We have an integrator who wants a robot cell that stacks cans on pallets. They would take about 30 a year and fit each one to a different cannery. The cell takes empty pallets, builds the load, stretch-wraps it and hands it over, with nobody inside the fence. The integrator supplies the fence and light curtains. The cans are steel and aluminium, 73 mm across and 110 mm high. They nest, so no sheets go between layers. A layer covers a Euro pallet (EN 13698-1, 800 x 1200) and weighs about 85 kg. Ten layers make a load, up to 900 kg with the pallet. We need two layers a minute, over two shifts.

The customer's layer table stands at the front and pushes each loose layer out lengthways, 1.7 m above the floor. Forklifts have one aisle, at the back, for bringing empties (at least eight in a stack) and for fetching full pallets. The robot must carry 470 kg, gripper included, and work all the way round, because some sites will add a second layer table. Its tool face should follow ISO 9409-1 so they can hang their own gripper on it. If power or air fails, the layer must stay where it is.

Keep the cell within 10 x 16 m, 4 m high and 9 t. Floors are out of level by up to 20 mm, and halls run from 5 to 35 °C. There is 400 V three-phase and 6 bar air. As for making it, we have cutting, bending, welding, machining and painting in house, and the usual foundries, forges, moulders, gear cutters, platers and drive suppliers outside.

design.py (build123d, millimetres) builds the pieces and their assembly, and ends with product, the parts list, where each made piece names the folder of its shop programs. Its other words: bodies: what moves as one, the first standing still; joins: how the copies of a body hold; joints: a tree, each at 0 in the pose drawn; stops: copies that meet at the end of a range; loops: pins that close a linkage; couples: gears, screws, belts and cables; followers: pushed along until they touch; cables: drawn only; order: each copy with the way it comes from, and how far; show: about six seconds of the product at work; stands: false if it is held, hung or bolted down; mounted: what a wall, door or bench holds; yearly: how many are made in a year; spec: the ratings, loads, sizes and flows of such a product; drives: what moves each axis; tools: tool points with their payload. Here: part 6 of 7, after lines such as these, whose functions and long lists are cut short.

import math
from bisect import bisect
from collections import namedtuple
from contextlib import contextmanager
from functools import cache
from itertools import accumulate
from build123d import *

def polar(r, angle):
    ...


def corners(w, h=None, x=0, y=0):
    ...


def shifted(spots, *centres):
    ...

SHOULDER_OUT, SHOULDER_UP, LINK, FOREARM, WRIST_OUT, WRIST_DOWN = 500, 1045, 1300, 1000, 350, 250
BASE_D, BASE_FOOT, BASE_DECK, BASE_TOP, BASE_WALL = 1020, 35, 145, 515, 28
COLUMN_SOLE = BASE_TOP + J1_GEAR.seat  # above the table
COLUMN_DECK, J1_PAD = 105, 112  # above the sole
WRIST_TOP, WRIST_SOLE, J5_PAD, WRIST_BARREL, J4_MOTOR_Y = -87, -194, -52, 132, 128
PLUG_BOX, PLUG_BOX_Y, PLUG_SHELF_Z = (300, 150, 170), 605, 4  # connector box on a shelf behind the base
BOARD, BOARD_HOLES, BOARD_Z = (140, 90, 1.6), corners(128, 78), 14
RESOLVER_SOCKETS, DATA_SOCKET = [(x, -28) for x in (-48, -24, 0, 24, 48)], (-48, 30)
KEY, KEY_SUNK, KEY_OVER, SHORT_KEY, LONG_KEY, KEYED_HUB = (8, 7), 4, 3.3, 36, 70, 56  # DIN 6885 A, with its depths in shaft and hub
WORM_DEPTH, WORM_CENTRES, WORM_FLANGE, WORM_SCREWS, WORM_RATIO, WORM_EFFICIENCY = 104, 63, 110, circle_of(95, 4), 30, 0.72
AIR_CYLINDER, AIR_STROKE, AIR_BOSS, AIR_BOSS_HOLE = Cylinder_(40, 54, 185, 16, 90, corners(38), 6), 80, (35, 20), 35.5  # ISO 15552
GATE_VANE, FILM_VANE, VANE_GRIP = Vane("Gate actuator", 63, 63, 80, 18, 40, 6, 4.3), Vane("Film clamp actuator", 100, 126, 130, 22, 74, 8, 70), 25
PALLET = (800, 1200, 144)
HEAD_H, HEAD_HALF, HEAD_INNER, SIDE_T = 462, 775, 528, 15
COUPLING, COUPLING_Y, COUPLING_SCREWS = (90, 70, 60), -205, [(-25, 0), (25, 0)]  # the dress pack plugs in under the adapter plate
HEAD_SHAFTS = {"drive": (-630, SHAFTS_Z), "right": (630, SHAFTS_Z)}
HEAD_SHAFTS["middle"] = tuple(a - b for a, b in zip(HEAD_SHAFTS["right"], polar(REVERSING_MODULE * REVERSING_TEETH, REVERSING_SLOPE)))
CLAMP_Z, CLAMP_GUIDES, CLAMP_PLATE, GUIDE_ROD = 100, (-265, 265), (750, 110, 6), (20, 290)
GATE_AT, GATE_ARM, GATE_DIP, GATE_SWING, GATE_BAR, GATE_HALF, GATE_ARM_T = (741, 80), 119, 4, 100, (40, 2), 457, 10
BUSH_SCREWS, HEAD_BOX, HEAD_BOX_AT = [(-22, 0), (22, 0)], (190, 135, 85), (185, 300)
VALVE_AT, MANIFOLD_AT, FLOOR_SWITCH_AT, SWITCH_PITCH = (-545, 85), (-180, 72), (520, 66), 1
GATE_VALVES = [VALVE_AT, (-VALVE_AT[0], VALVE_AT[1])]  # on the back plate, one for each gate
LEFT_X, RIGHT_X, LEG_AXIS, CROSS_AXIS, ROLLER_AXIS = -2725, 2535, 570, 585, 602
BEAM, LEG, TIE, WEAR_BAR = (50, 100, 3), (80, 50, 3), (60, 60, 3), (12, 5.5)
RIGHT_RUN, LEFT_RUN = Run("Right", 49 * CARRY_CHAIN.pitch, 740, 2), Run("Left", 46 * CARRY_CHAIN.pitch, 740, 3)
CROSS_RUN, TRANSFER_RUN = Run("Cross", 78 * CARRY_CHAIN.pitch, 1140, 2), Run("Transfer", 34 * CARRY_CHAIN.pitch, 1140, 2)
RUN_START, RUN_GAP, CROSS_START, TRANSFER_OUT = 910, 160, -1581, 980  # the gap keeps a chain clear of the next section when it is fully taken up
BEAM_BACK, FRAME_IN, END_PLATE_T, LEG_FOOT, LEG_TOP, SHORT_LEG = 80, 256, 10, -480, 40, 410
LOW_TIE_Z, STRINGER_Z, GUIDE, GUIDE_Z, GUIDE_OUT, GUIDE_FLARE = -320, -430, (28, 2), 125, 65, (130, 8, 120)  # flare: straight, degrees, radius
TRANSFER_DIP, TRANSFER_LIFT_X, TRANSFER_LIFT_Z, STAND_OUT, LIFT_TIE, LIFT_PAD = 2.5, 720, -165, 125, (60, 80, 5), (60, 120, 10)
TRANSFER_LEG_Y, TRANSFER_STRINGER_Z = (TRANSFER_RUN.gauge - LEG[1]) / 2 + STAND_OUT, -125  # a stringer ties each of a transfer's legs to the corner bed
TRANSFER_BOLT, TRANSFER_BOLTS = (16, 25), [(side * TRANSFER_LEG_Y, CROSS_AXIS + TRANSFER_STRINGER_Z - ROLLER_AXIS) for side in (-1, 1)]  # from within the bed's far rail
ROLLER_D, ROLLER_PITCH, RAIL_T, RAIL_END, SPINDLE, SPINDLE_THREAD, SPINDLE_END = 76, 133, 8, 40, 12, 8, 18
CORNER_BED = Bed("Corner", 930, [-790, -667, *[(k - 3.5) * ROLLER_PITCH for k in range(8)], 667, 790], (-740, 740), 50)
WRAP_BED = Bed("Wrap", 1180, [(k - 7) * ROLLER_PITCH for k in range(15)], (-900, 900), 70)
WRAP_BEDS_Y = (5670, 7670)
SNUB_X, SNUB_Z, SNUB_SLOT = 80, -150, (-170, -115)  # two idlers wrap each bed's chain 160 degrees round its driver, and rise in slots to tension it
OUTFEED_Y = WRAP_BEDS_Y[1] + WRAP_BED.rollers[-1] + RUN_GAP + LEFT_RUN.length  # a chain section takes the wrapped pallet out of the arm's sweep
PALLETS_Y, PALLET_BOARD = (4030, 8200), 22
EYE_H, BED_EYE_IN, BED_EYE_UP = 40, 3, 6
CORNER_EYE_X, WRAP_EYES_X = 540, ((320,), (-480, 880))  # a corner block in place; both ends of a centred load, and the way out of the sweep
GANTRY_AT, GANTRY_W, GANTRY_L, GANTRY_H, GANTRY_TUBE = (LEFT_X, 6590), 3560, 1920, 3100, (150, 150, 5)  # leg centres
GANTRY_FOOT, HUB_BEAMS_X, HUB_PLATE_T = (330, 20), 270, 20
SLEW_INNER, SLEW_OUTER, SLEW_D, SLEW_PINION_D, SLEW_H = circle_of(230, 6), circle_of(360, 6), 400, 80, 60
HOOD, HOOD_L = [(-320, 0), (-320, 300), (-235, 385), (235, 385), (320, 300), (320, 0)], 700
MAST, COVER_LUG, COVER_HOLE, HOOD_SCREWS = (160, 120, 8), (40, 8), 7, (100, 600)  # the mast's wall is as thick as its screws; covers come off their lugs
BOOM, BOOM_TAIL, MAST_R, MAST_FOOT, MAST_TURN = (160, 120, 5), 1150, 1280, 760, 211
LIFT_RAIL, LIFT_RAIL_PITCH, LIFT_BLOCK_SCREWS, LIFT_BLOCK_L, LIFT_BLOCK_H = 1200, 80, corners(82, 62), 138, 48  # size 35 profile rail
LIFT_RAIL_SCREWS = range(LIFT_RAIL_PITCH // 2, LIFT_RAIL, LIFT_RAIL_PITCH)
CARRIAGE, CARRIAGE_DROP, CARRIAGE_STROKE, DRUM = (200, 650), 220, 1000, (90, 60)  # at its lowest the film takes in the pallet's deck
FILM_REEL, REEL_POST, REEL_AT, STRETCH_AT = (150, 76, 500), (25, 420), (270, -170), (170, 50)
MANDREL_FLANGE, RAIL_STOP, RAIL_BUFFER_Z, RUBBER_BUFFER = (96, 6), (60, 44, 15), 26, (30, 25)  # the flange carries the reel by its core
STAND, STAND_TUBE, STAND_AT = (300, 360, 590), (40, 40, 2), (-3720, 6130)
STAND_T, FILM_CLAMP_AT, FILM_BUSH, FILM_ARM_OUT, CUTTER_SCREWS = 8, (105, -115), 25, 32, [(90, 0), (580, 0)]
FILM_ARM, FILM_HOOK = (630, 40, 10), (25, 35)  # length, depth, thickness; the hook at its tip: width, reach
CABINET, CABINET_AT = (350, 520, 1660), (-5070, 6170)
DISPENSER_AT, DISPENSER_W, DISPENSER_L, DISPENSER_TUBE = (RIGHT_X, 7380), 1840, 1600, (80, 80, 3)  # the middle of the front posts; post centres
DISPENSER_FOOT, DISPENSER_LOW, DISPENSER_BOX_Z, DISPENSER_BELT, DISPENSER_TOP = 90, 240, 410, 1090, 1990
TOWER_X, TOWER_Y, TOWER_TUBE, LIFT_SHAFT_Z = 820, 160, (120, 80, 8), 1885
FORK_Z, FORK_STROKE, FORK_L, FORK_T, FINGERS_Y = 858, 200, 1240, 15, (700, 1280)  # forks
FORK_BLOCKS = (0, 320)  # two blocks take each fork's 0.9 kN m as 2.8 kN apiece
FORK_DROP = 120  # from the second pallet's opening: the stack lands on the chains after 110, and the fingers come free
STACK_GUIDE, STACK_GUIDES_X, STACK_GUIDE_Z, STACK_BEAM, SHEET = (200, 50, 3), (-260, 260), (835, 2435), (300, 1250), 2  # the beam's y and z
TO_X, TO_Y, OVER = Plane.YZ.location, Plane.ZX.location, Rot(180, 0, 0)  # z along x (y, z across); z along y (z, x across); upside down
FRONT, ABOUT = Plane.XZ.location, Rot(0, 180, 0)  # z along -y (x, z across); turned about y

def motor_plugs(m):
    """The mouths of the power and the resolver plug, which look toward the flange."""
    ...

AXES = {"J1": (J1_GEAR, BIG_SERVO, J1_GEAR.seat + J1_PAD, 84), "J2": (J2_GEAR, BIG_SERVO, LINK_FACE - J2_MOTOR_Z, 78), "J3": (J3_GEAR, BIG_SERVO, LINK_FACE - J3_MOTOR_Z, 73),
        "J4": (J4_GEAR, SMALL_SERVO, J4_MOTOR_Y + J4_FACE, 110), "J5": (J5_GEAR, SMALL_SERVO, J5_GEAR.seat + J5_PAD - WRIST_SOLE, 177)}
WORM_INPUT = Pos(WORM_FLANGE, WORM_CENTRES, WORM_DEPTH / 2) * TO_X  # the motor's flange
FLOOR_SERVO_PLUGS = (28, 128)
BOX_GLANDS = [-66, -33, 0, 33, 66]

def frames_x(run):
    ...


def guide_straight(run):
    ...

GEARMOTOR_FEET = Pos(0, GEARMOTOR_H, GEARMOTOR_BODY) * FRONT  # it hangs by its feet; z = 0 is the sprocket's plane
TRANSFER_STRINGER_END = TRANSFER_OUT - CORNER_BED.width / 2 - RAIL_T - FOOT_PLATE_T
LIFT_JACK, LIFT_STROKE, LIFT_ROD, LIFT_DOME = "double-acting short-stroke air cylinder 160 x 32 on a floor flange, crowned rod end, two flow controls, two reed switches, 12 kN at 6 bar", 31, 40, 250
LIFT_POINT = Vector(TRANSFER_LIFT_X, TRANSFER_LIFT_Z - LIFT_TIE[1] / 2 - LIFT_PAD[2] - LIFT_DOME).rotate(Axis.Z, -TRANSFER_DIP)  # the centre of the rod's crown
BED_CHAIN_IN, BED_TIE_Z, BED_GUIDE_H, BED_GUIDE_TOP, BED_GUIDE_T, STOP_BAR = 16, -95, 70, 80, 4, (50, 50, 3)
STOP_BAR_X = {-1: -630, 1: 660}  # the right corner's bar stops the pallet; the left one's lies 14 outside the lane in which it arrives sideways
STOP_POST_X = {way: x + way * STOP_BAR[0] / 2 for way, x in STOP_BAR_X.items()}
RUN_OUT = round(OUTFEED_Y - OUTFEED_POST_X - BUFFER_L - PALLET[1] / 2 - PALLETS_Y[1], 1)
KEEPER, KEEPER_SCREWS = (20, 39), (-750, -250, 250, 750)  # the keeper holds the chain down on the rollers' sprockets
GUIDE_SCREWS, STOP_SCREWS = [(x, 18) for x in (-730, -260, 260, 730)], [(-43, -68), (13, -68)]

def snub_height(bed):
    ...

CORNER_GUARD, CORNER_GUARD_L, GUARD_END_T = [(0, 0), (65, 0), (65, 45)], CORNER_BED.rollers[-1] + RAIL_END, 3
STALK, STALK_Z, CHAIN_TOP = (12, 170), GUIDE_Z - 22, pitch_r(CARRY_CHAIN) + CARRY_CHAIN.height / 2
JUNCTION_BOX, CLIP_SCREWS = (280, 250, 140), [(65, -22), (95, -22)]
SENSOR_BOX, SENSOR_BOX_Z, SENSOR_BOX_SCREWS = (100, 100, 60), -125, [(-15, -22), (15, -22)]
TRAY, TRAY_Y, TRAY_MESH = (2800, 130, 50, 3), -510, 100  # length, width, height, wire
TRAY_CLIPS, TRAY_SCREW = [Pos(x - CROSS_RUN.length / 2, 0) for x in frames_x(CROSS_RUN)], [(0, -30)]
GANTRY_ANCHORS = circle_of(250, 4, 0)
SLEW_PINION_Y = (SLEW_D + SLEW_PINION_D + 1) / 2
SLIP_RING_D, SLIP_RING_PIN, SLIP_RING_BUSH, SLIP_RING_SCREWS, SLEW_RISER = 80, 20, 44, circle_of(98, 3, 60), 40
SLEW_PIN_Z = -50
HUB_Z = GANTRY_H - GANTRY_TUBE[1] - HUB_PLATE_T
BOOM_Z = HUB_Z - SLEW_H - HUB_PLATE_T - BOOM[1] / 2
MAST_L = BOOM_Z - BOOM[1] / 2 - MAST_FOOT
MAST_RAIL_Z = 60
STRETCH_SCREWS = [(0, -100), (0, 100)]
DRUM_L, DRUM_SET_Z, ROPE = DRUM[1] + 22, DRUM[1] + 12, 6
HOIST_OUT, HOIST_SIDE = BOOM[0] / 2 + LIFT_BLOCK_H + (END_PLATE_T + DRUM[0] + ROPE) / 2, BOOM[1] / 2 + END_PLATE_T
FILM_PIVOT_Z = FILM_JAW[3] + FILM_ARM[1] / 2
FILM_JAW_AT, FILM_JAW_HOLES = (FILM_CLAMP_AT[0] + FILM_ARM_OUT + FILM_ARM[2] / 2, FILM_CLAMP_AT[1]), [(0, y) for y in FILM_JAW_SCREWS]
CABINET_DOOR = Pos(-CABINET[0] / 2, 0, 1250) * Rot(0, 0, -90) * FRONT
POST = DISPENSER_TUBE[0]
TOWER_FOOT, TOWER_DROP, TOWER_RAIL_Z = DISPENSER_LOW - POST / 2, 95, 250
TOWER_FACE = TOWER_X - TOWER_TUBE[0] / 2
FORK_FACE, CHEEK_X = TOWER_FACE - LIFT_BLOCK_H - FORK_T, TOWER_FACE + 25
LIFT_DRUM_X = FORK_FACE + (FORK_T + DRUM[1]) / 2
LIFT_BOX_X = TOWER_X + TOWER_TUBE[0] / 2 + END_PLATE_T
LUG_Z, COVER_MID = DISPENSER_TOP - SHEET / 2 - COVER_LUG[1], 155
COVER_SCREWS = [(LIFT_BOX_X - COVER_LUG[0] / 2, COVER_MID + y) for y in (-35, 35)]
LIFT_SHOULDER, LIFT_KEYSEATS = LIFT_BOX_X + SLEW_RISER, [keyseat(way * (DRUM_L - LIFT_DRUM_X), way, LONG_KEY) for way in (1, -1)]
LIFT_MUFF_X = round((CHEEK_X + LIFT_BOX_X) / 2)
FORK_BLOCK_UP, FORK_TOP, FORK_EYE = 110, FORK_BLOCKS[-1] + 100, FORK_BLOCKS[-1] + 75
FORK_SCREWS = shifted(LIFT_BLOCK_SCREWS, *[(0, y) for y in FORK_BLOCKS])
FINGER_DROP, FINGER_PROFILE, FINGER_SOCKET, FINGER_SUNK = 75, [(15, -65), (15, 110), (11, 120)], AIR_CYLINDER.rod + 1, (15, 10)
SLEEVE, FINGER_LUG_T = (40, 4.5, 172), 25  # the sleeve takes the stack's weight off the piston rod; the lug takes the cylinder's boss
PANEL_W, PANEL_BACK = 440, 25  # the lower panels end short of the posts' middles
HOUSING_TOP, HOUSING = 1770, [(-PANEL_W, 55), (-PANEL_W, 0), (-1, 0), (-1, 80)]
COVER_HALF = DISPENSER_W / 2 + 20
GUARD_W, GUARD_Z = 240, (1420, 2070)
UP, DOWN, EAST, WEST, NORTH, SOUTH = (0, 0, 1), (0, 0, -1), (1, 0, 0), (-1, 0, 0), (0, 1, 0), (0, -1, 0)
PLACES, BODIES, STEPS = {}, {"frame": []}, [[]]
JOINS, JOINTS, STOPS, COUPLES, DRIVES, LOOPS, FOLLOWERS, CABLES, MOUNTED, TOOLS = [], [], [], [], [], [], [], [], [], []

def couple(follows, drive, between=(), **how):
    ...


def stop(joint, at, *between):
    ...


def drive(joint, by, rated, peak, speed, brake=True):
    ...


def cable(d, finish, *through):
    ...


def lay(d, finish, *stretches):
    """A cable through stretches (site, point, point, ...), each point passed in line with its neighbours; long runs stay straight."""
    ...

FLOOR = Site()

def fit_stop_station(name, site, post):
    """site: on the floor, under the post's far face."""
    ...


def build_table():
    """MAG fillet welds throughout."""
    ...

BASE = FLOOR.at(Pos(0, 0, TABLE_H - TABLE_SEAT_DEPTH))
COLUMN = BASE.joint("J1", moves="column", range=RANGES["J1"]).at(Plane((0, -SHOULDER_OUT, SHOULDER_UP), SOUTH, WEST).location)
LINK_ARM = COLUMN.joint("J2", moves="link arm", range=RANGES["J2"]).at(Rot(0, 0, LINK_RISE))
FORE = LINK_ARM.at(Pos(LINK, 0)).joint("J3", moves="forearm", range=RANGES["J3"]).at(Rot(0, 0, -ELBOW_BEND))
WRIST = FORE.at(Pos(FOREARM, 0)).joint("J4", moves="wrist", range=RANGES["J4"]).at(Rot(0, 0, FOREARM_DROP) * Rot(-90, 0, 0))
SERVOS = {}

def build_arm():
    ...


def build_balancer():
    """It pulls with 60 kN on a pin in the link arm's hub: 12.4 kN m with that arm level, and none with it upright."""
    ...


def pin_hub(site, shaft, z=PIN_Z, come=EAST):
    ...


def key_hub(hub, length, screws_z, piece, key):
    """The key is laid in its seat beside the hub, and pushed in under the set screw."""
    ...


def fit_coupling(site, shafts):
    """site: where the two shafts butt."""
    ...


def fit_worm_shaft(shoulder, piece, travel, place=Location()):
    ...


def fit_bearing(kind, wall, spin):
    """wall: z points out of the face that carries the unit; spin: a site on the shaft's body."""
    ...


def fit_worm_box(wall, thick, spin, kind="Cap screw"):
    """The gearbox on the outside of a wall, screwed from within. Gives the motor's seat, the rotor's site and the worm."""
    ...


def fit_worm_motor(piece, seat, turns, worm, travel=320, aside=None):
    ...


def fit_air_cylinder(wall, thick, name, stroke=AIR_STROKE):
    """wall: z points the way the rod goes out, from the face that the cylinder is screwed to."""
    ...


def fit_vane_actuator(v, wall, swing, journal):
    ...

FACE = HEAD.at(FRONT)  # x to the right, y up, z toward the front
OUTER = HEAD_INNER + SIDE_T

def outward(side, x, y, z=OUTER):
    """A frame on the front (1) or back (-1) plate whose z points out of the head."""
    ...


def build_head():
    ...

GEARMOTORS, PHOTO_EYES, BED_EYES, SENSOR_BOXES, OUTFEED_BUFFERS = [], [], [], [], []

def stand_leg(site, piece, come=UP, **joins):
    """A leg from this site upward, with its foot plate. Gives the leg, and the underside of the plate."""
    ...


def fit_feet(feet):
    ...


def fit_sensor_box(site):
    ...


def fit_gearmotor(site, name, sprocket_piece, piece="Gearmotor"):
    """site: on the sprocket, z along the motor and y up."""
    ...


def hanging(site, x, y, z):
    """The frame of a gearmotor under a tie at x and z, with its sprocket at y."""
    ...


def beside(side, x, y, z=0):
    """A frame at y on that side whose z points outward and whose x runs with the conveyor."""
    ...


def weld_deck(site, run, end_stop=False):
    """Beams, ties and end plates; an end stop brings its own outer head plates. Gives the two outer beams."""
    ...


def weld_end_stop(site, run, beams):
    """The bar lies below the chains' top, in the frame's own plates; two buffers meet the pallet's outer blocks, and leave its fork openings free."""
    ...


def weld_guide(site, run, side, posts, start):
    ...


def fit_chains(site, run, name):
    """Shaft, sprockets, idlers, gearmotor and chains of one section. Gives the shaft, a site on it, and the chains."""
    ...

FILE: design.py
def build_section(site, run, name, eye_side, end_stop=False):
    leg_y, xs = run.gauge / 2 + (BEAM[0] + LEG[1]) / 2, frames_x(run)
    with site.group(name, UP, 800):
        beams, feet, ties = weld_deck(site, run, end_stop), [], [[] for _ in xs]
        for side in (-1, 1):
            legs = []
            for k, x in enumerate(xs):
                leg, foot = stand_leg(site.at(Pos(x, side * leg_y, LEG_FOOT)), "Conveyor leg", (0, side, 0), weld=[beams[side], *ties[k]])
                legs.append(leg)
                feet.append(foot)
                if side < 0:
                    ties[k] = [site.put("Wide leg tie" if run is CROSS_RUN else "Narrow leg tie", Pos(x, LEG[1] / 2 - leg_y, LOW_TIE_Z) * TO_Y, EAST, weld=leg)]
            site.step([site.copy(f"{run.name} stringer", Pos(x + LEG[0] / 2, side * leg_y, STRINGER_Z) * TO_X * Rot(0, 0, 90), weld=pair) for x, *pair in zip(xs, legs, legs[1:])], (0, side, 0))
            brackets = weld_guide(site, run, side, [(x + LEG[0] / 2, leg) for x, leg in zip(xs, legs)], (run.length - guide_straight(run)) / 2)
            if side == eye_side:
                eye = site.at(Pos(xs[0] + (LEG[0] - STALK[0]) / 2, side * (run.gauge / 2 + GUIDE_OUT + 85), STALK_Z))
                stalk = eye.put("Sensor stalk", weld=brackets[0])
        if run.strands == 3:
            site.step([site.copy("Deck plate", Pos(run.length / 2, side * (run.gauge / 4 + 2), TIE[1] / 2), weld=beams[side]) for side in (-1, 1)])
        if end_stop:
            weld_end_stop(site, run, beams)
        fit_feet(feet)
        beam_z = CHAIN_TOP + PALLET[2] - PALLET_BOARD * (1.5 if run is CROSS_RUN else 0.5)  # on the board that runs unbroken along that side of an empty pallet
        PHOTO_EYES.append(eye.at(Pos(0, 0, beam_z - STALK_Z - EYE_H / 2) * Rot(0, 0, 90 - 90 * eye_side)))
        PHOTO_EYES[-1].put("Photo eye", clamp=stalk)
        if run is CROSS_RUN:
            box = site.at(Pos(xs[0], -leg_y - LEG[1] / 2, -275) * FRONT)
            box.put("Junction box")
            box.at(TO_X).screws(8, 16, CLIP_SCREWS, LEG[0] / 2 + 16, "Set screw")
            tray = site.at(Pos(run.length / 2, TRAY_Y, LOW_TIE_Z + TIE[1] / 2))
            tray.put("Cable tray", travel=60)
            for clip in TRAY_CLIPS:
                tray.at(clip * TO_X).screws(8, 16, TRAY_SCREW, TIE[0] / 2 + 16, "Set screw")
        if run is CROSS_RUN or end_stop:
            x, side = (xs[0], 1) if end_stop else (xs[1], -1)
            fit_sensor_box(site.at(beside(side, x, leg_y + LEG[1] / 2, SENSOR_BOX_Z)))
        return fit_chains(site, run, name)[2]


def build_transfer(site, name):
    """Two chains that pivot about their drive shaft and rise between the corner's rollers."""
    run = TRANSFER_RUN
    deck = site.joint(name, axis=SOUTH, range=[0, TRANSFER_DIP]).at(Rot(0, TRANSFER_DIP, 0))
    edge = (run.gauge + BEAM[0]) / 2
    jack = site.at(Pos(LIFT_POINT.X, 0, -CROSS_AXIS))
    lift = jack.joint(f"{name} lift", "slide", range=[0, LIFT_STROKE])
    cylinder = jack.step([jack.copy("Lift cylinder"), lift.copy("Lift rod")])
    MOUNTED.append(cylinder[0])
    drive(lift.body, cylinder, 8400, 12000, 60, False)
    with site.group(name, UP, 800):
        beams, tie = weld_deck(deck, run), []
        for side in (-1, 1):
            hanger = deck.put("Lift hanger", Pos(TRANSFER_LIFT_X, side * edge) * Rot(0, 0, 90 + 90 * side) * FRONT, (0, side, 0), weld=[beams[side], *tie])
            tie = tie or [deck.put("Lift tie", Pos(TRANSFER_LIFT_X, -edge, TRANSFER_LIFT_Z) * TO_Y * Rot(0, 0, 90), DOWN, weld=hanger)]
            weld_guide(deck, run, side, [(210, beams[side]), (370, beams[side])], 20)
        thrust = deck.put("Lift pad", Pos(TRANSFER_LIFT_X, 0, TRANSFER_LIFT_Z - LIFT_TIE[1] / 2) * OVER, DOWN, weld=tie)
        shaft, spin, _ = fit_chains(deck, run, name)
        for side in (-1, 1):
            with site.group(f"{name} stand {side + 2}", (0, side, 0)):
                leg, foot = stand_leg(site.at(Pos(0, side * TRANSFER_LEG_Y, LEG_FOOT)), "Short leg")
                brace = site.at(Pos(0, side * TRANSFER_LEG_Y, TRANSFER_STRINGER_Z) * TO_X * Rot(0, 0, 90))
                brace.put("Foot plate", Pos(0, 0, TRANSFER_STRINGER_END), weld=brace.put("Transfer stringer", Pos(0, 0, LEG[0] / 2), weld=leg))
                site.put("Head plate", beside(side, 0, run.gauge / 2 + STAND_OUT) * Rot(0, 0, 90 * side), (0, side, 0), weld=leg)
                fit_feet([foot])
            fit_bearing("Square", site.at(beside(side, 0, run.gauge / 2 + STAND_OUT + END_PLATE_T)), spin)
    FOLLOWERS.append({"joint": name, "between": [thrust, cylinder[1]], "toward": -1})


def weld_bed(site, bed, guarded=False):
    """site: x along the flow, the drive side at -y, the origin level with the rollers' axes."""
    half, foot_z = bed.width / 2, LEG_AXIS + LEG_FOOT - ROLLER_AXIS
    leg_y, feet, rails, ties, motor_tie = half + RAIL_T + LEG[1] / 2, [], {}, {x: [] for x in bed.legs}, []
    for side, kind in ((-1, "drive"), (1, "far")):
        rails[side], legs = site.put(f"{bed.name} {kind} rail", Pos(0, side * half + RAIL_T * (side > 0)) * FRONT, DOWN if side > 0 else UP, 200, weld=motor_tie), []
        for x in bed.legs:
            leg, foot = stand_leg(site.at(Pos(x, side * leg_y, foot_z)), "Short leg", (x, 0, 0), weld=[rails[side], *ties[x]])
            legs.append(leg)
            feet.append(foot)
            ties[x] = ties[x] or [site.put(f"{bed.name} leg tie", Pos(x, -half - RAIL_T, foot_z + 50) * TO_Y, (x, 0, 0), weld=leg)]
        site.put(f"{bed.name} stringer", Pos(bed.legs[0] + LEG[0] / 2, side * leg_y, foot_z + 130) * TO_X * Rot(0, 0, 90), (0, side, 0), 60, weld=legs)
        if side < 0:
            motor_tie = [site.put(f"{bed.name} motor tie", Pos(0, -half, BED_TIE_Z) * TO_Y, weld=rails[side])]
            hanging(site, 0, BED_CHAIN_IN - half, BED_TIE_Z).at(GEARMOTOR_FEET).put("Motor plate", Pos(0, 0, -END_PLATE_T), weld=motor_tie)
    if guarded:
        site.put("Corner guard end", Pos(-CORNER_GUARD_L, -half - RAIL_T) * Rot(0, 0, 180) * TO_X, WEST, weld=rails[-1])
    fit_feet(feet)


def fit_bed_guide(site, bed, name, eyes_x, stop_way=0, guarded=False):
    edge, chain_y = bed.width / 2 + RAIL_T, BED_CHAIN_IN - bed.width / 2
    with site.group(f"{name} guide"):
        guide = site.put(f"{bed.name} guide", Pos(0, -edge - BED_GUIDE_T, BED_GUIDE_TOP) * TO_X * OVER)
        for x in (0, CORNER_GUARD_L) * guarded:
            site.put("Corner guard", Pos(x - CORNER_GUARD_L, -edge - BED_GUIDE_T, BED_GUIDE_TOP - SHEET / 2) * TO_X * Rot(0, 0, 180), SOUTH, weld=guide)
        if stop_way:
            bar = site.put("Stop bar", Pos(STOP_BAR_X[stop_way], -edge, BED_GUIDE_TOP + STOP_BAR[1] / 2) * TO_Y, weld=guide)
            site.put("Stop post", Pos(STOP_POST_X[stop_way], edge + END_PLATE_T) * FRONT, NORTH, weld=bar)
        for x in eyes_x:  # level with the pallet's blocks, below the layer head and the film
            BED_EYES.append(site.at(Pos(x, BED_EYE_IN - bed.width / 2, BED_GUIDE_TOP + BED_EYE_UP) * Rot(0, 0, 180)))
            BED_EYES[-1].put("Photo eye", clamp=BED_EYES[-1].put("Sensor peg", weld=guide))
        site.put(f"{bed.name} chain keeper", Pos(0, chain_y, BED_GUIDE_TOP - BED_GUIDE_T - KEEPER[1] / 2) * TO_X, DOWN)
        site.screws(6, 25, [(x, chain_y) for x in KEEPER_SCREWS], BED_GUIDE_TOP)
    site.at(FRONT).screws(8, 12, GUIDE_SCREWS, edge + BED_GUIDE_T)
    if stop_way:
        site.at(Pos(STOP_POST_X[stop_way], 0) * FRONT * ABOUT).screws(8, 20, [(-x, z) for x, z in STOP_SCREWS], edge + END_PLATE_T)


def fit_rollers(site, bed, name):
    half = bed.width / 2
    driver = fit_gearmotor(hanging(site, 0, BED_CHAIN_IN - half, BED_TIE_Z), f"{name} motor", "Light sprocket", "Bed gearmotor")
    axles = [site.at(Pos(x, -half) * TO_Y) for x in bed.rollers]
    spins = [axle.joint(f"{name} roller {k + 1}") for k, axle in enumerate(axles)]
    rollers = site.step([spin.copy(f"{bed.name} roller") for spin in spins])
    site.step([axle.copy(f"{bed.name} spindle") for axle in axles], SOUTH, bed.width + 50)
    site.step([axle.lock_nut(SPINDLE_THREAD, Pos(0, 0, bed.width + RAIL_T)) for axle in axles], NORTH, 30)
    snubs = {}
    for k, x in enumerate((-SNUB_X, SNUB_X)):
        stud = site.at(Pos(x, BED_CHAIN_IN - half, snub_height(bed)) * TO_Y)
        turns = stud.joint(f"{name} snub {k + 1}")
        _, snubs[turns.body] = stud.step([stud.copy("Snub stud"), turns.copy("Snub idler")], UP, 30)
        stud.step([stud.lock_nut(12, Pos(0, 0, -BED_CHAIN_IN - RAIL_T) * OVER)], DOWN, 60)
    chain = site.put(f"{bed.name} chain", Pos(0, BED_CHAIN_IN - half) * TO_Y, "wound")
    for joint, idler in snubs.items():
        couple(joint, f"{name} motor", (idler, driver), belt=chain, crossed=True)
    for spin, roller in zip(spins, rollers):
        couple(spin.body, f"{name} motor", (roller, driver), belt=chain)


def build_conveyors():
    build_section(FLOOR.at(Pos(CROSS_START, 0, CROSS_AXIS)), CROSS_RUN, "cross conveyor", 1)
    for name, x, way in (("left", LEFT_X, -1), ("right", RIGHT_X, 1)):
        bed = FLOOR.at(Pos(x, 0, ROLLER_AXIS) * Rot(0, 0, 90 * way))
        with bed.group(f"{name} corner", UP, 800):
            build_transfer(FLOOR.at(Pos(x - way * TRANSFER_OUT, 0, CROSS_AXIS) * Rot(0, 0, 90 - 90 * way)), f"{name} transfer")
            weld_bed(bed, CORNER_BED, way > 0)
            bed.at(FRONT).screws(*TRANSFER_BOLT, TRANSFER_BOLTS, -CORNER_BED.width / 2, "Hex bolt")
            fit_rollers(bed, CORNER_BED, f"{name} corner")
            fit_bed_guide(bed, CORNER_BED, f"{name} corner", [-way * CORNER_EYE_X], -way, way > 0)
    for run, x, count, eye_side in ((RIGHT_RUN, RIGHT_X, 4, 1), (LEFT_RUN, LEFT_X, 2, -1)):
        for k in range(count):
            chains = build_section(FLOOR.at(Pos(x, RUN_START + run.length + k * (run.length + RUN_GAP), LEG_AXIS) * Rot(0, 0, -90)), run, f"{run.name.lower()} conveyor {k + 1}", eye_side)
    FLOOR.put("Pallet", Pos(LEFT_X, PALLETS_Y[0], LEG_AXIS + CHAIN_TOP), rests=chains)
    for k, y in enumerate(WRAP_BEDS_Y):
        bed = FLOOR.at(Pos(LEFT_X, y, ROLLER_AXIS) * Rot(0, 0, 90))
        with bed.group(f"wrap bed {k + 1}", UP, 800):
            weld_bed(bed, WRAP_BED)
            fit_rollers(bed, WRAP_BED, f"wrap bed {k + 1}")
            fit_bed_guide(bed, WRAP_BED, f"wrap bed {k + 1}", WRAP_EYES_X[k])
    build_section(FLOOR.at(Pos(LEFT_X, OUTFEED_Y, ROLLER_AXIS + ROLLER_D / 2 - CHAIN_TOP) * Rot(0, 0, -90)), LEFT_RUN, "outfeed", -1, end_stop=True)
    # The wrapped pallet is on its way out. At the end stop it is 1000 clear of the wrapper's sweep, and a forklift takes it from the end.
    load = FLOOR.at(Pos(LEFT_X, PALLETS_Y[1], ROLLER_AXIS + ROLLER_D / 2)).joint("finished pallet", "slide", NORTH, range=[0, RUN_OUT], loose=True)
    pallet = load.put("Pallet")
    load.put("Wrapped load", Pos(0, 0, PALLET[2]), rests=pallet)
    stop(load.body, RUN_OUT, pallet, OUTFEED_BUFFERS[0])


# ---------------------------------------------------------------- Wrapper and dispenser, put together

WORM_MOTORS, FINGER_LUGS = {}, {}
FILM_PIVOT = FLOOR.at(Pos(*STAND_AT) * Pos(*FILM_CLAMP_AT, STAND[2] + STAND_T + FILM_PIVOT_Z) * TO_X)
WORM_TORQUE = 7.5 * WORM_RATIO * WORM_EFFICIENCY
ROPE_R = (DRUM[0] + ROPE) / 2  # ropes wind on their drums and end in shackles; only the free length is drawn


def fit_lift_rail(site, name, height, blocks=(0,), **more):
    """site: y up the rail, z out of the face that carries it; blocks: their heights above the lowest. Gives that block's face."""
    slide = site.at(Pos(0, height)).joint(name, "slide", NORTH, **more)
    _, *riding = site.step([site.copy("Lift rail"), *[slide.copy("Lift block", Pos(0, y)) for y in blocks]], UP, 60)
    covered = [y for y in LIFT_RAIL_SCREWS if any(abs(y - height - up) < LIFT_RAIL_PITCH for up in blocks)]
    site.screws(8, 25, [(0, y) for y in LIFT_RAIL_SCREWS if y not in covered], 17)
    site.screws(8, 25, [(0, y) for y in covered], 17)
    STEPS[-1][-1]["aside"] = {block_: [2 * LIFT_RAIL_PITCH * v for v in site.way(NORTH)] for block_ in riding}
    return slide.at(Pos(0, 0, LIFT_BLOCK_H))


def build_gantry(site):
    side, legs, beams = GANTRY_TUBE[0], [], []
    posts = [site.at(Pos(*spot) * Rot(0, 0, 90 * k)) for k, spot in enumerate(corners(GANTRY_W, GANTRY_L))]
    for k, corner in enumerate(posts):
        legs.append(corner.put("Gantry leg", Pos(0, 0, GANTRY_FOOT[1]), (-1, -1, 0), weld=beams[-1:]))
        beams.append(corner.put("Gantry short beam" if k % 2 else "Gantry long beam", Pos(side / 2, 0, GANTRY_H - side / 2) * TO_X, weld=[legs[k]] + legs[:1] * (k == 3)))
    for k, corner in enumerate(posts):
        MOUNTED.append(corner.put("Gantry foot", come=DOWN, weld=legs[k]))
        corner.put("Gantry cap", Pos(0, 0, GANTRY_H - 5), weld=legs[k])
        for turn, beam_, shift in ((0, beams[k], -55), (90, beams[k - 1], 45)):
            corner.at(Rot(0, 0, turn)).put("Gantry gusset", Pos(side / 2, shift, GANTRY_H - side) * Rot(-90, 0, 0), (1, 0, -1), weld=[legs[k], beam_])
    middle = site.step([site.copy("Gantry short beam", Pos(x, (side - GANTRY_L) / 2, GANTRY_H - side / 2) * TO_Y, weld=beams[::2]) for x in (-HUB_BEAMS_X, HUB_BEAMS_X)])
    site.put("Hub plate", Pos(0, 0, HUB_Z), DOWN, weld=middle)
    fit_stop_station("gantry", site.at(Pos(GANTRY_W / 2, (GANTRY_L + side) / 2)), legs[2])
    for x, y in GANTRY_ANCHORS:  # jack bolts
        spots, aside = corners(GANTRY_W, GANTRY_L, x, y), (6 * x - 2 * y, 6 * y + 2 * x, 0)
        site.step([site.lock_nut(20, Pos(*spot, GANTRY_FOOT[1])) for spot in spots], aside, 800)
        site.screws(20, 80, spots, 80, "Hex bolt", aside=aside)
    return middle


def build_boom(boom):
    """The turning arm with its mast, hoist and film carriage. Gives the bush that turns the slip ring."""
    tube = boom.put("Boom", Pos(-BOOM_TAIL, 0, BOOM_Z) * TO_X)
    disc = boom.put("Boom plate", Pos(0, 0, BOOM_Z + BOOM[1] / 2), weld=tube)
    mast = boom.at(Pos(MAST_R, 0, MAST_FOOT))
    post = mast.put("Mast", come=DOWN, weld=tube)
    mast.put("Mast brace", Pos(-BOOM[0] / 2, END_PLATE_T / 2, MAST_L) * FRONT * Rot(0, 0, 180), (-1, 0, -1), weld=[tube, post])
    hoist = mast.at(Pos(HOIST_OUT, -HOIST_SIDE, MAST_L - 130) * FRONT)
    hoist.put("Hoist plate", Pos(0, 0, -END_PLATE_T), weld=post)
    wall = hoist.at(Rot(0, 0, -90))
    spin = wall.joint("hoist")
    seat, *worm = fit_worm_box(wall, END_PLATE_T, spin)
    motor = fit_worm_motor("Brake motor", seat, *worm)
    fit_worm_shaft(spin, "Hoist shaft", 300)
    hub = spin.at(Pos(0, 0, DRUM[1] / 2 - HOIST_SIDE) * OVER)
    hub.put("Rope drum")
    key_hub(hub, DRUM_L, DRUM_SET_Z, "Long key", LONG_KEY)
    for z, lie in ((MAST_RAIL_Z, Location()), (MAST_RAIL_Z + LIFT_RAIL, ABOUT)):  # buffers keep the block on its rail
        end = mast.at(Pos(BOOM[0] / 2, 0, z) * Rot(0, 0, -90) * lie * Pos(0, 0, -RUBBER_BUFFER[1] - 1))
        end.put("Rail stop", Pos(0, 0, -RAIL_STOP[2]), NORTH, weld=post)
        end.put("Rubber buffer", Pos(0, RAIL_BUFFER_Z), travel=30)
    carriage = fit_lift_rail(mast.at(Pos(BOOM[0] / 2, 0, MAST_RAIL_Z) * TO_X), "film carriage", 110, range=[0, CARRIAGE_STROKE])
    shelf = carriage.at(Pos(0, END_PLATE_T - CARRIAGE_DROP, END_PLATE_T) * TO_X.inverse())
    with carriage.group("film carriage"):
        back = carriage.put("Carriage plate")
        floor = shelf.put("Carriage shelf", come=EAST, weld=back)
        shelf.put("Reel post", Pos(*REEL_AT, END_PLATE_T), weld=floor)
    carriage.screws(10, 25, LIFT_BLOCK_SCREWS, END_PLATE_T)
    shelf.put("Stretch head", Pos(*STRETCH_AT, END_PLATE_T))
    shelf.screws(10, 25, shifted(STRETCH_SCREWS, STRETCH_AT), END_PLATE_T + 15)
    reel = shelf.at(Pos(*REEL_AT, END_PLATE_T)).joint("film reel", lifts_off=True)
    reel.put("Film reel", Pos(0, 0, MANDREL_FLANGE[1]), travel=450, rests=reel.put("Reel mandrel", travel=450))
    couple("hoist", "film carriage", ratio=-math.degrees(1 / ROPE_R), cable=True)
    cable(ROPE, "steel", hoist.on(spin).via((-ROPE_R, 0, -HOIST_SIDE), SOUTH), hoist.via((-ROPE_R, -120, -HOIST_SIDE), SOUTH), carriage.via((0, CARRIAGE[1] - CARRIAGE_DROP, END_PLATE_T / 2), SOUTH))
    lay(34, "black plastic", (mast, (-40, 80, MAST_L + 60), (60, 110, MAST_L - 200), (100, 125, MAST_L - 380), (100, 125, 1150)),  # the cable chain, drawn round
        (mast.on(carriage), (100, 125, 110), (190, 150, 20), (280, 185, 110), (300, 185, 440), (300, 135, 525)))
    drive("film carriage", motor, WORM_TORQUE / ROPE_R * 1000, 2 * WORM_TORQUE / ROPE_R * 1000, 230)
    WORM_MOTORS["hoist"] = seat
    return boom.put("Slip ring bush", Pos(0, 0, BOOM_Z + BOOM[1] / 2), press=disc)


def build_film_clamp():
    """The arm lies below the film and holds its tail on a rubber jaw. For the last turn it stands up, and then sweeps the web
    down onto the jaw; the hot wire parts it on the load's side, and the jets blow the loose end against the load.
    The web pulls with 70 N at most. The arm sweeps its middle with 150 N, and pinches with 230 N there and 125 N at the hook."""
    stand = FLOOR.at(Pos(*STAND_AT))
    with stand.group("film stand", SOUTH):
        lid = stand.put("Stand top", Pos(0, 0, STAND[2]))
        posts = stand.step([stand.copy("Stand post", Pos(*spot, STAND_T), weld=lid) for spot in corners(*STAND[:2])], DOWN)
        stand.step([stand.copy("Stand rung", Pos((STAND_TUBE[0] - STAND[0]) / 2, way * STAND[1] / 2, z) * TO_X, weld=posts[way + 1:way + 3]) for way in (-1, 1) for z in (35, 330)], SOUTH, 60)
        MOUNTED.extend(stand.step([stand.copy("Stand foot", Pos(x, y) * Rot(0, 0, 180 * (y > 0)), weld=post) for (x, y), post in zip(corners(*STAND[:2]), posts)], DOWN))
        bracket, wall = FILM_PIVOT.put("Film clamp bracket", come=NORTH, weld=lid), FILM_PIVOT.at(OVER * Rot(0, 0, 90))
        wall.put("Film clamp bush", travel=30, press=bracket)
        seat = stand.at(Pos(*FILM_JAW_AT, STAND[2] + STAND_T))
        jaw, swing = seat.put("Film jaw"), FILM_PIVOT.joint("film clamp", range=[0, GATE_SWING])
        seat.at(ABOUT).screws(8, 16, FILM_JAW_HOLES, STAND_T)
        with swing.group("film clamp"):
            arm = swing.put("Film clamp arm", Pos(0, 0, FILM_ARM_OUT))
            journal = swing.put("Film clamp journal", come=DOWN, weld=arm)
            swing.put("Film cutter", Pos(0, 0, FILM_ARM_OUT + FILM_ARM[2]))
            swing.screws(5, 20, CUTTER_SCREWS, FILM_ARM_OUT + FILM_ARM[2] + 10)
        fit_vane_actuator(FILM_VANE, wall, swing, journal)
    stop(swing.body, 0, arm, jaw)


def build_wrapper():
    site = FLOOR.at(Pos(*GANTRY_AT))
    hub, boom = site.at(Pos(0, 0, HUB_Z)), site.joint("wrapper arm", after={"finished pallet": RUN_OUT}).at(Rot(0, 0, MAST_TURN))
    with site.group("wrapper", UP, 3500):
        hub_beams = build_gantry(site)
        _, outer = site.step([hub.copy("Slewing inner ring"), boom.copy("Slewing outer ring", Pos(0, 0, HUB_Z))], DOWN)
        hub.screws(12, 40, SLEW_INNER, HUB_PLATE_T)
        _, slip = hub.step([hub.copy("Slip ring"), hub.on(boom).copy("Slip ring rotor")])
        hub.screws(5, 12, SLIP_RING_SCREWS, HUB_PLATE_T + 5)
        wall = hub.at(Pos(0, SLEW_PINION_Y, HUB_PLATE_T + SLEW_RISER) * Rot(0, 0, -90))
        wall.put("Gearbox riser", Pos(0, 0, -SLEW_RISER))
        spin = wall.joint("slewing pinion")
        seat, *worm = fit_worm_box(wall, HUB_PLATE_T + SLEW_RISER, spin)
        motor, shaft = fit_worm_motor("Brake motor", seat, *worm), fit_worm_shaft(spin, "Slewing shaft", 250)
        below = spin.at(Pos(0, 0, -HUB_PLATE_T - SLEW_RISER))
        pinion = below.put("Slewing pinion", come=DOWN)
        pin_hub(below, shaft, SLEW_PIN_Z, WEST)
        with boom.group("wrapper arm", DOWN):
            JOINS.append([slip, build_boom(boom), "press"])
        boom.at(OVER).screws(12, 40, SLEW_OUTER, -BOOM_Z - BOOM[1] / 2)
        top = site.at(Pos(0, HOOD_L / 2 + 40, GANTRY_H) * FRONT)
        walls = [top.at(Pos(way * (HOOD[-1][0] - SHEET / 2), COVER_LUG[0] / 2, z) * Rot(0, 90 * way, 0)) for way in (-1, 1) for z in HOOD_SCREWS]
        site.step([wall.copy("Cover lug", OVER, weld=hub_beams[k // 2]) for k, wall in enumerate(walls)])
        with site.group("hood"):
            hood = top.put("Hood")
            top.put("Hood end", Pos(0, 0, HOOD_L), weld=hood)
            top.put("Hood end", Pos(0, 0, -SHEET), DOWN, weld=hood)
        for wall in walls:
            wall.screws(6, 10, [(0, 0)], SHEET)
    couple("slewing pinion", "wrapper arm", (pinion, outer), ratio=-SLEW_D / SLEW_PINION_D, unit=True)
    torque = 0.9 * WORM_TORQUE * SLEW_D / SLEW_PINION_D * 50 / 65  # at 65 Hz, which gives 12 rpm
    drive("wrapper arm", motor, torque, 2 * torque, 72)
    WORM_MOTORS["wrapper"], WORM_MOTORS["boom"] = seat, boom

    build_film_clamp()
    cabinet = FLOOR.at(Pos(*CABINET_AT))
    MOUNTED.append(cabinet.step([cabinet.copy("Cabinet plinth"), cabinet.copy("Cabinet")])[0])
    cabinet.at(CABINET_DOOR).put("Stop button", Pos(0, -210))
    cabinet.put("Signal tower", Pos(60, 0, CABINET[2]))


def fork_stop_seat(site, way):
    """Above a tower's rail, looking down: its buffer halts the fork before the arm reaches the stack guides' beam.."""
    return site.at(Pos(way * TOWER_FACE, TOWER_Y, TOWER_FOOT + TOWER_RAIL_Z + LIFT_RAIL + RUBBER_BUFFER[1] + 1) * Rot(0, 0, 90 * way) * ABOUT)


def weld_dispenser(site):
    posts, rails, feet, towers, heads = [], {}, [], {}, {}
    front, side, rear = [DISPENSER_BELT], [DISPENSER_LOW, DISPENSER_BELT], [DISPENSER_LOW]
    for k, (spot, levels) in enumerate(zip(corners(DISPENSER_W, DISPENSER_L, 0, DISPENSER_L / 2), (front, side, rear, side))):
        corner = site.at(Pos(*spot) * Rot(0, 0, 90 * k))
        post, foot = stand_leg(corner.at(Pos(0, 0, DISPENSER_FOOT)), "Dispenser post", (-1, -1, 0), weld=rails.get(k - 1, []))
        posts.append(post)
        feet.append(foot)
        rails[k] = corner.step([corner.copy("Dispenser rail" if k % 2 else "Dispenser tie", Pos(POST / 2, 0, z) * TO_X, weld=[post] + posts[:1] * (k == 3))
                                for z in levels], SOUTH)
    for way, k in ((1, 1), (-1, 3)):
        towers[way] = site.put("Dispenser tower", Pos(way * TOWER_X, TOWER_Y, TOWER_FOOT) * Rot(0, 0, 90 + 90 * way), (-way, 0, 0), weld=rails[k])
        heads[way] = site.put("Tower head", Pos(way * (LIFT_BOX_X - END_PLATE_T), TOWER_Y, LIFT_SHAFT_Z) * Rot(0, 0, 90 - 90 * way) * TO_X, weld=towers[way])
        site.put("Bearing cheek", Pos(way * CHEEK_X, TOWER_Y, LIFT_SHAFT_Z) * Rot(0, 0, 90 - 90 * way) * TO_X, weld=towers[way])
        fork_stop_seat(site, way).put("Fork stop", Pos(0, 0, -RAIL_STOP[2]), NORTH, weld=towers[way])
        sill = site.put("Dispenser sill", Pos(way * (DISPENSER_W - POST) / 2, 0, DISPENSER_LOW) * Rot(0, 0, 90 + 90 * way) * TO_X, SOUTH, weld=posts[way > 0])
        site.put("Dispenser panel", Pos(way * (COVER_HALF - (PANEL_W + PANEL_BACK) / 2), -POST / 2, (DISPENSER_LOW + DISPENSER_BELT) / 2) * FRONT, SOUTH, weld=[posts[way > 0], rails[0][0], sill])
    spacers = site.step([site.copy("Beam spacer", Pos(way * TOWER_X, TOWER_Y + TOWER_TUBE[1] / 2, STACK_BEAM[1]) * TO_Y, weld=tower) for way, tower in towers.items()], NORTH)
    beam_ = site.put("Dispenser tie", Pos((POST - DISPENSER_W) / 2, *STACK_BEAM) * TO_X, NORTH, weld=spacers)
    for x in STACK_GUIDES_X:
        (w, depth, wall), foot = STACK_GUIDE, site.at(Pos(x, STACK_BEAM[0] + POST / 2))
        guide = foot.put("Stack guide", Pos(0, depth / 2, STACK_GUIDE_Z[0]), NORTH, weld=beam_)
        foot.put("Stack guide tip", Pos(-w / 2, depth - wall / 2, STACK_GUIDE_Z[1]) * TO_X, weld=guide)
    site.step([site.copy("Tower housing", at, weld=rails[0]) for at in (Pos(COVER_HALF, -20, DISPENSER_BELT + POST / 2), Pos(-COVER_HALF, -20, HOUSING_TOP) * ABOUT)])
    fit_stop_station("dispenser", site.at(Pos(DISPENSER_W / 2, DISPENSER_L + POST / 2)), posts[2])
    fit_feet(feet)
    fit_sensor_box(site.at(Pos((DISPENSER_W + POST) / 2, 0, DISPENSER_BOX_Z) * TO_X))
    return heads

def build_dispenser():
    """Ten pallets stand against the guides. Fingers lift nine of them, the lowest leaves on the chains, and the rest are set down in its place."""
    site = FLOOR.at(Pos(*DISPENSER_AT))
    with site.group("dispenser", UP, 1500):
        heads = weld_dispenser(site)
        axis = site.at(Pos(0, TOWER_Y, LIFT_SHAFT_Z) * TO_X * Rot(0, 0, -90))
        spin = axis.at(Rot(0, 0, 90)).joint("dispenser shaft")
        axis.put("Gearbox riser", Pos(0, 0, LIFT_BOX_X))
        output = spin.at(Pos(0, 0, LIFT_SHOULDER))
        seat, *worm = fit_worm_box(axis.at(Pos(0, 0, LIFT_SHOULDER)), END_PLATE_T + SLEW_RISER, output, "Sunk screw")  # flush, beside the coupling
        motor, stub = fit_worm_motor("Brake motor", seat, *worm), fit_worm_shaft(output, "Dispenser stub", 320, Pos(0, 0, LIFT_MUFF_X - LIFT_SHOULDER))
        for way in (1, -1):
            fit_bearing("Square", axis.at(Pos(0, 0, way * CHEEK_X) * Rot(90 + 90 * way, 0, 45)), spin)
        hubs = [spin.at(Pos(0, 0, way * LIFT_DRUM_X) * Rot(90 + 90 * way, 0, 0)) for way in (1, -1)]
        site.step([hub.copy("Rope drum") for hub in hubs])
        fit_coupling(spin.at(Pos(0, 0, LIFT_MUFF_X)), [stub, spin.put("Dispenser shaft", come=DOWN, travel=2100)])
        for hub in hubs:
            key_hub(hub, DRUM_L, DRUM_SET_Z, "Long key", LONG_KEY)
        for way, name in ((1, "right fork"), (-1, "left fork")):
            fork_stop_seat(site, way).put("Rubber buffer", Pos(0, RAIL_BUFFER_Z), travel=30)
            face = site.at(Pos(way * TOWER_FACE, TOWER_Y, TOWER_FOOT + TOWER_RAIL_Z) * Rot(0, 0, 90 + 90 * way) * TO_X)
            fork = fit_lift_rail(face, name, FORK_Z + FINGER_DROP + FORK_BLOCK_UP - TOWER_FOOT - TOWER_RAIL_Z, FORK_BLOCKS, **({"range": [-FORK_DROP, FORK_STROKE]} if way > 0 else {}))
            lugs = FINGER_LUGS[way] = [fork.at(Pos(way * (TOWER_Y - y), -FORK_BLOCK_UP - FINGER_DROP, FORK_T + TIE[0])) for y in FINGERS_Y]
            with fork.group(name, UP, 60):
                back = fork.put("Fork plate")
                arm = fork.put("Fork arm", Pos(way * 60, -FORK_BLOCK_UP, FORK_T + TIE[0] / 2) * Rot(0, -90 * way, 0), weld=back)
                for lug in lugs:
                    lug.put("Finger sleeve", Pos(0, 0, FINGER_LUG_T), weld=lug.put("Finger lug", weld=arm))
                for k, lug in enumerate(lugs):
                    rod = fit_air_cylinder(lug, FINGER_LUG_T, f"{name} finger {k + 1}")
                    rod.put("Finger", Pos(0, 0, AIR_CYLINDER.out), travel=250)
                    rod.screws(8, 25, [(0, 0)], AIR_CYLINDER.out + FINGER_SUNK[1], travel=200)
            fork.screws(10, 30, FORK_SCREWS, FORK_T)
            rope_x = way * (FORK_FACE + FORK_T / 2)
            tangent = site.at(Pos(rope_x, TOWER_Y + ROPE_R, LIFT_SHAFT_Z))
            cable(ROPE, "steel", tangent.on(spin).via((0, 0, 0), DOWN), tangent.via((0, 0, -120), DOWN), fork.via((-way * ROPE_R, FORK_TOP, FORK_T / 2), SOUTH))
            if way > 0:
                couple(spin.body, name, ratio=math.degrees(1 / ROPE_R), cable=True)
            else:
                couple(name, spin.body, ratio=math.radians(ROPE_R), cable=True)
        site.step([site.copy("Cover lug", Pos(way * x, y, LUG_Z), weld=head) for way, head in heads.items() for x, y in COVER_SCREWS])
        with site.group("dispenser covers", UP, 1000):
            cover = site.put("Shaft cover", TO_X)
            left = site.put("Shaft cover", Pos(0, 2 * COVER_MID) * Rot(0, 0, 180) * TO_X, weld=cover)
            site.put("Cover end", Pos(-COVER_HALF - SHEET, 0) * TO_X, WEST, weld=left)
            guard = site.put("Drive guard", Pos(COVER_HALF, 0, GUARD_Z[0]), EAST, weld=cover)
            site.put("Guard lid", Pos(COVER_HALF, 0, GUARD_Z[1]), weld=guard)
        site.screws(6, 10, [(way * x, y) for way in heads for x, y in COVER_SCREWS], DISPENSER_TOP + SHEET / 2)
    drive("right fork", motor, WORM_TORQUE / ROPE_R * 1000, 2 * WORM_TORQUE / ROPE_R * 1000, 230)
    WORM_MOTORS["dispenser"] = seat


build_conveyors()
build_table()
build_arm()
build_balancer()
build_head()
build_wrapper()
build_dispenser()

# ---------------------------------------------------------------- Cables and air lines
# A line that starts or ends on another is a tee, or a lead leaving its conduit; tees, glands and ties are left out

SHEATH, POWER, SIGNAL, AIR_LINE = "black rubber", "#f08a2c plastic", "#4e9a3c plastic", "#1f6fd0 plastic"


def cornered(points, r):
    """Straight runs between the points, with bends that begin r before each."""
    points = [Vector(p) for p in points]
    bends = [tuple(p + (q - p).normalized() * min(r, (q - p).length * 0.45)) for a, p, b in zip(points, points[1:], points[2:]) for q in (a, b)]
    return [tuple(points[0]), *bends, tuple(points[-1])]


def to_plug(axis, k):
    x, y, z = motor_plugs(AXES[axis][1])[k]
    return SERVOS[axis], (x, y, z + 18), (x, y, z)


# A free loop in the base, from its window to the J1 bore, takes that axis' turn at 70 degrees a metre: x, y, z and heading
BASE_LOOP = [(0, 410, 89, -90), (70, 270, 75, -40), (230, 160, 65, -50), (295, 0, 60, -90), (210, -210, 60, -135), (0, -300, 60, -180), (-220, -210, 60, -225), (-320, 30, 60, -270),
             (-280, 190, 65, -310), (-160, 250, 70, 0), (-45, 205, 85, -45), (0, 105, 135, -90)]
# A coil under the flange takes the turn of J5 at 175 degrees a metre
HEAD_COIL = [(0, 440, 0), (0, 370, -22), (-45, 335, -75), (-110, 330, -20), *[(x, 412 - 7 * k, z) for k in range(11, -1, -1) for x, z in [polar(110, 180 + 60 * k)]], (-70, 412, 90), (-30, 412, 140)]


def up_the_base(start, x, y):
    """From the connector box through the base's window, round the loop and up the J1 bore, at x and y in the bore."""
    loop = [(*shifted([polar(x, heading + 90)], (u, v))[0], z + y / 2) for u, v, z, heading in BASE_LOOP]
    return (BASE, *start, (x, 520, 89 + y / 2), *loop, (x, y, 330), (x, y, BASE_TOP - 60)), (BASE.on(COLUMN), (x, y, COLUMN_SOLE + J1_PAD))


def through_the_link_arm(y):
    return ((COLUMN, (-485, y - 215, 50), (-420 + y, y - 225, 200), (-375 + y, -305, 410), (-260 + y, -240 - y, 575)),
            (LINK_ARM, (-70, -60 - y, 520), (110, -y, 385), (330, -y, 375), (820, -y, 395), (1090, -y, 355)))


def wire_arm():
    socket, board_top = PLUG_BOX_Y + PLUG_BOX[1] / 2 - 4, BASE_FOOT - 10 + BOARD_Z + BOARD[2]
    from_socket = lambda x: [(x, socket, 125), (x, socket - 40, 122)]
    from_board = lambda x, y: [(x, PLUG_BOX_Y + y, board_top + 7), (x, PLUG_BOX_Y + y - 6, board_top + 35)]
    lay(14, SHEATH, *up_the_base(from_socket(8), 8, 38), (COLUMN, (-520, -270, -70), (-545, -300, -125), (-590, -315, -125)), to_plug("J1", 0))
    lay(8, SHEATH, *up_the_base(from_board(*RESOLVER_SOCKETS[3]), 25, 32), (COLUMN, (-525, -250, -90), (-600, -235, -165), (-670, -215, -125)), to_plug("J1", 1))
    lay(14, SHEATH, *up_the_base(from_socket(24), 14, -36), (COLUMN, (-465, -250, -100), (-390, -220, -330), (-150, -190, -350), (10, -195, -150), (25, -165, -25)), to_plug("J2", 0))
    lay(8, SHEATH, *up_the_base(from_board(*RESOLVER_SOCKETS[4]), 31, -28), (COLUMN, (-470, -265, -110), (-395, -235, -340), (-160, -205, -360), (-45, -175, -200), (-32, -140, -125)), to_plug("J2", 1))
    for x, y in RESOLVER_SOCKETS[:3]:  # the resolver leads of J3 to J5 join the harness
        lay(8, SHEATH, (BASE, *from_board(x, y), (x / 3 - 12, 550, 92), (-22, 520, 89)))
    lay(8, SIGNAL, (BASE, *from_board(*DATA_SOCKET), (-80, socket, 125)))
    lay(44, SHEATH, *up_the_base(from_socket(0), -22, 0), *through_the_link_arm(-22), (FORE, (10, -105, 420), (35, -50, 490), (101, 17, 506), (186, 104, 402), (205, 114, 270), (205, 114, 199)))
    lay(14, SHEATH, (FORE, (200, 122, 199), (205, 183, 192), (205, 218, 125), (205, 215, 20), (160, 180, -105), (125, 70, -135)), to_plug("J3", 0))
    lay(8, SHEATH, (FORE, (213, 124, 199), (217, 181, 192), (217, 216, 125), (217, 213, 20), (172, 178, -105), (150, 40, -150), (110, -34, -230)), to_plug("J3", 1))
    lay(22, SHEATH, (FORE, (207, 104, 199), (268, 78, 192), (380, 62, 152), (480, 45, 152), (600, 22, 160), (770, -10, 190), (900, -20, 195)), (WRIST, (60, -200, -45), (170, -130, -68), (200, -40, -72)))
    lay(10, SHEATH, (WRIST, (194, -40, -72), (165, 90, 10), (90, 140, 110), (0, 140, 120)), to_plug("J4", 0))
    lay(8, SHEATH, (WRIST, (200, -40, -66), (172, 100, 10), (100, 190, 85)), to_plug("J4", 1))
    lay(10, SHEATH, (WRIST, (205, -40, -76), (225, 70, -76), (258, 130, -55)), to_plug("J5", 0))
    lay(8, SHEATH, (WRIST, (207, -40, -68), (235, 50, -66), (268, 95, 0)), to_plug("J5", 1))
    lay(28, SHEATH, *up_the_base(from_socket(60), 20, 0), *through_the_link_arm(22),
        (FORE, (55, -110, 420), (70, -86, 535), (204, -52, 589), (361, 26, 449), (405, 70, 270), (517, 70, 200), (852, 70, 235)),
        (WRIST, (150, -250, -10), (240, -170, -50), (305, -80, -20), (WRIST_OUT - 4, -8, -70), (WRIST_OUT, 0, WRIST_SOLE)), (FACE, *HEAD_COIL, (-22, 412, -COUPLING_Y - COUPLING[1] / 2)))


def wire_head():
    def down_the_front(k, y):
        x, z = 78 - 12 * (k % 2), OUTER + 24 + 13 * (k // 2)
        return (x - 55, z - 162, COUPLING[1] / 2 - COUPLING_Y), (x - 40, z - 162, 285), (x + 25, z - 155, 370), (x + 45, z - 135, 470), (x + 15, 405, z), (x, 310, z), (x, y + 55, z), (x - 50, y, z), (-300, y, z)

    servo = outward(1, *HEAD_SHAFTS["drive"]).at(WORM_INPUT)
    lay(12, POWER, (FACE, *down_the_front(2, 140), (-400, 95, 595), (-462, 70, 600), (-492, 140, 595)), (servo, (-125, 0, FLOOR_SERVO_PLUGS[0])))
    lay(9, SIGNAL, (FACE, *down_the_front(3, 152), (-370, 135, 590), (-392, 180, 595)), (servo, (-125, 0, FLOOR_SERVO_PLUGS[1])))
    valve, manifold, box = outward(1, *VALVE_AT), outward(1, *MANIFOLD_AT), outward(1, *HEAD_BOX_AT).at(Pos(0, -HEAD_BOX[1] / 2 - 20, 40))
    lay(10, AIR_LINE, (FACE, *down_the_front(0, 138)), (valve, (130, -45, 18), (50, -75, 15), (25, -55, 15), (25, -40, 15)))
    lay(8, AIR_LINE, (valve, (0, -40, 15), (5, -65, 22), (90, -70, 30), (180, 70, 10)), (manifold, (-75, 115, 12), (-28, 88, 12), (-25, 53, 12)))
    lay(8, AIR_LINE, (manifold, (25, 53, 12), (28, 88, 12), (65, 118, 50)), (outward(1, 0, CLAMP_Z), (-15, 75, 160), (0, 27, 170)))
    lay(8, AIR_LINE, (manifold, (0, 53, 12), (0, 90, 10), (5, 125, -35), (25, 135, -130)), (FACE, (-65, 295, 0), (-65, 225, -500), (-55, 215, -590)), (outward(-1, 0, CLAMP_Z), (0, 70, 165), (0, 27, 170)))
    front, back, tee = outward(1, 0, CLAMP_Z), outward(-1, 0, CLAMP_Z), (-90, 175, OUTER + 8)
    lay(8, AIR_LINE, (valve, (-25, -40, 15), (-20, -72, 8), (110, -72, 8)), (FACE, (-350, 150, OUTER + 8), tee), (front, (-5, 62, 12), (0, 27, 15)))  # return strokes
    lay(8, AIR_LINE, (FACE, tee, (-90, 188, 470), (-90, 205, 380), (-90, 295, 0), (-90, 225, -500), (-70, 205, -565)), (back, (0, 62, 15), (0, 27, 15)))
    air_tee, lead_tee = (-115, 195, -585), (120, 195, -575)
    lay(8, AIR_LINE, (FACE, (-115, 138, OUTER + 24), (-115, 185, OUTER), (-115, 205, 380), (-115, 295, 0), (-115, 225, -500), air_tee))
    lay(7, SHEATH, (box, (BOX_GLANDS[4], 0, 0), (BOX_GLANDS[4], -25, -20)), (FACE, (230, 195, 480), (130, 295, 0), (120, 225, -500), lead_tee))
    for way, spot in zip((-1, 1), GATE_VALVES):
        gate_valve, actuator = outward(-1, *spot), outward(-1, way * GATE_AT[0], GATE_AT[1])
        lay(6, AIR_LINE, (FACE, air_tee, (way * 340, 145, -590)), (gate_valve, (way * 95, -45, 18), (way * 40, -64, 15), (way * 25, -40, 15)))
        for x, z in ((-way * 25, 45), (0, 65)):
            lay(6, AIR_LINE, (gate_valve, (x, -40, 15), (x - way * 12, -64, 24), (-way * 80, -45, z - 5)), (actuator, (way * 70, 0, z), (way * 31, 0, z)))
        lay(5, SHEATH, (FACE, lead_tee, (way * 340, 140, -570)), (gate_valve, (way * 100, 5, 15), (way * 65, 0, 15)))
        lay(5, SHEATH, (gate_valve, (-way * 65, 0, 15), (-way * 100, 8, 22)), (actuator, (way * 60, 8, 25), (way * 31, 0, 25)))  # its end switches
    coil = [(215 + x, HEAD_H - 8 + 1.8 * k, 390 + z) for k in range(13) for x, z in [polar(95, 180 - 60 * k)]]
    lay(10, SHEATH, (FACE, *down_the_front(1, 0)[:3], *coil, (105, 440, 560), (62, 320, 600)), (box, (-110, -35, 10), (-75, -35, 0), (BOX_GLANDS[0], 0, 0)))
    lay(6, SHEATH, (box, (BOX_GLANDS[1], 0, 0), (-45, -110, -15)), (FACE, (40, 30, 552), (-400, 35, 552)), (valve, (100, 0, 12), (65, 0, 12)))
    lay(5, SHEATH, (box, (BOX_GLANDS[2], 0, 0), (-30, -90, 10)), (outward(1, 0, CLAMP_Z), (70, 0, 70), (25, 0, 70)))
    lay(5, SHEATH, (box, (BOX_GLANDS[3], 0, 0), (35, -110, -15)), (FACE, (260, 40, 552), (366, 15, 552), (480, 45, 570)), (outward(1, *FLOOR_SWITCH_AT), (0, 0, 55), (0, 0, 30)))
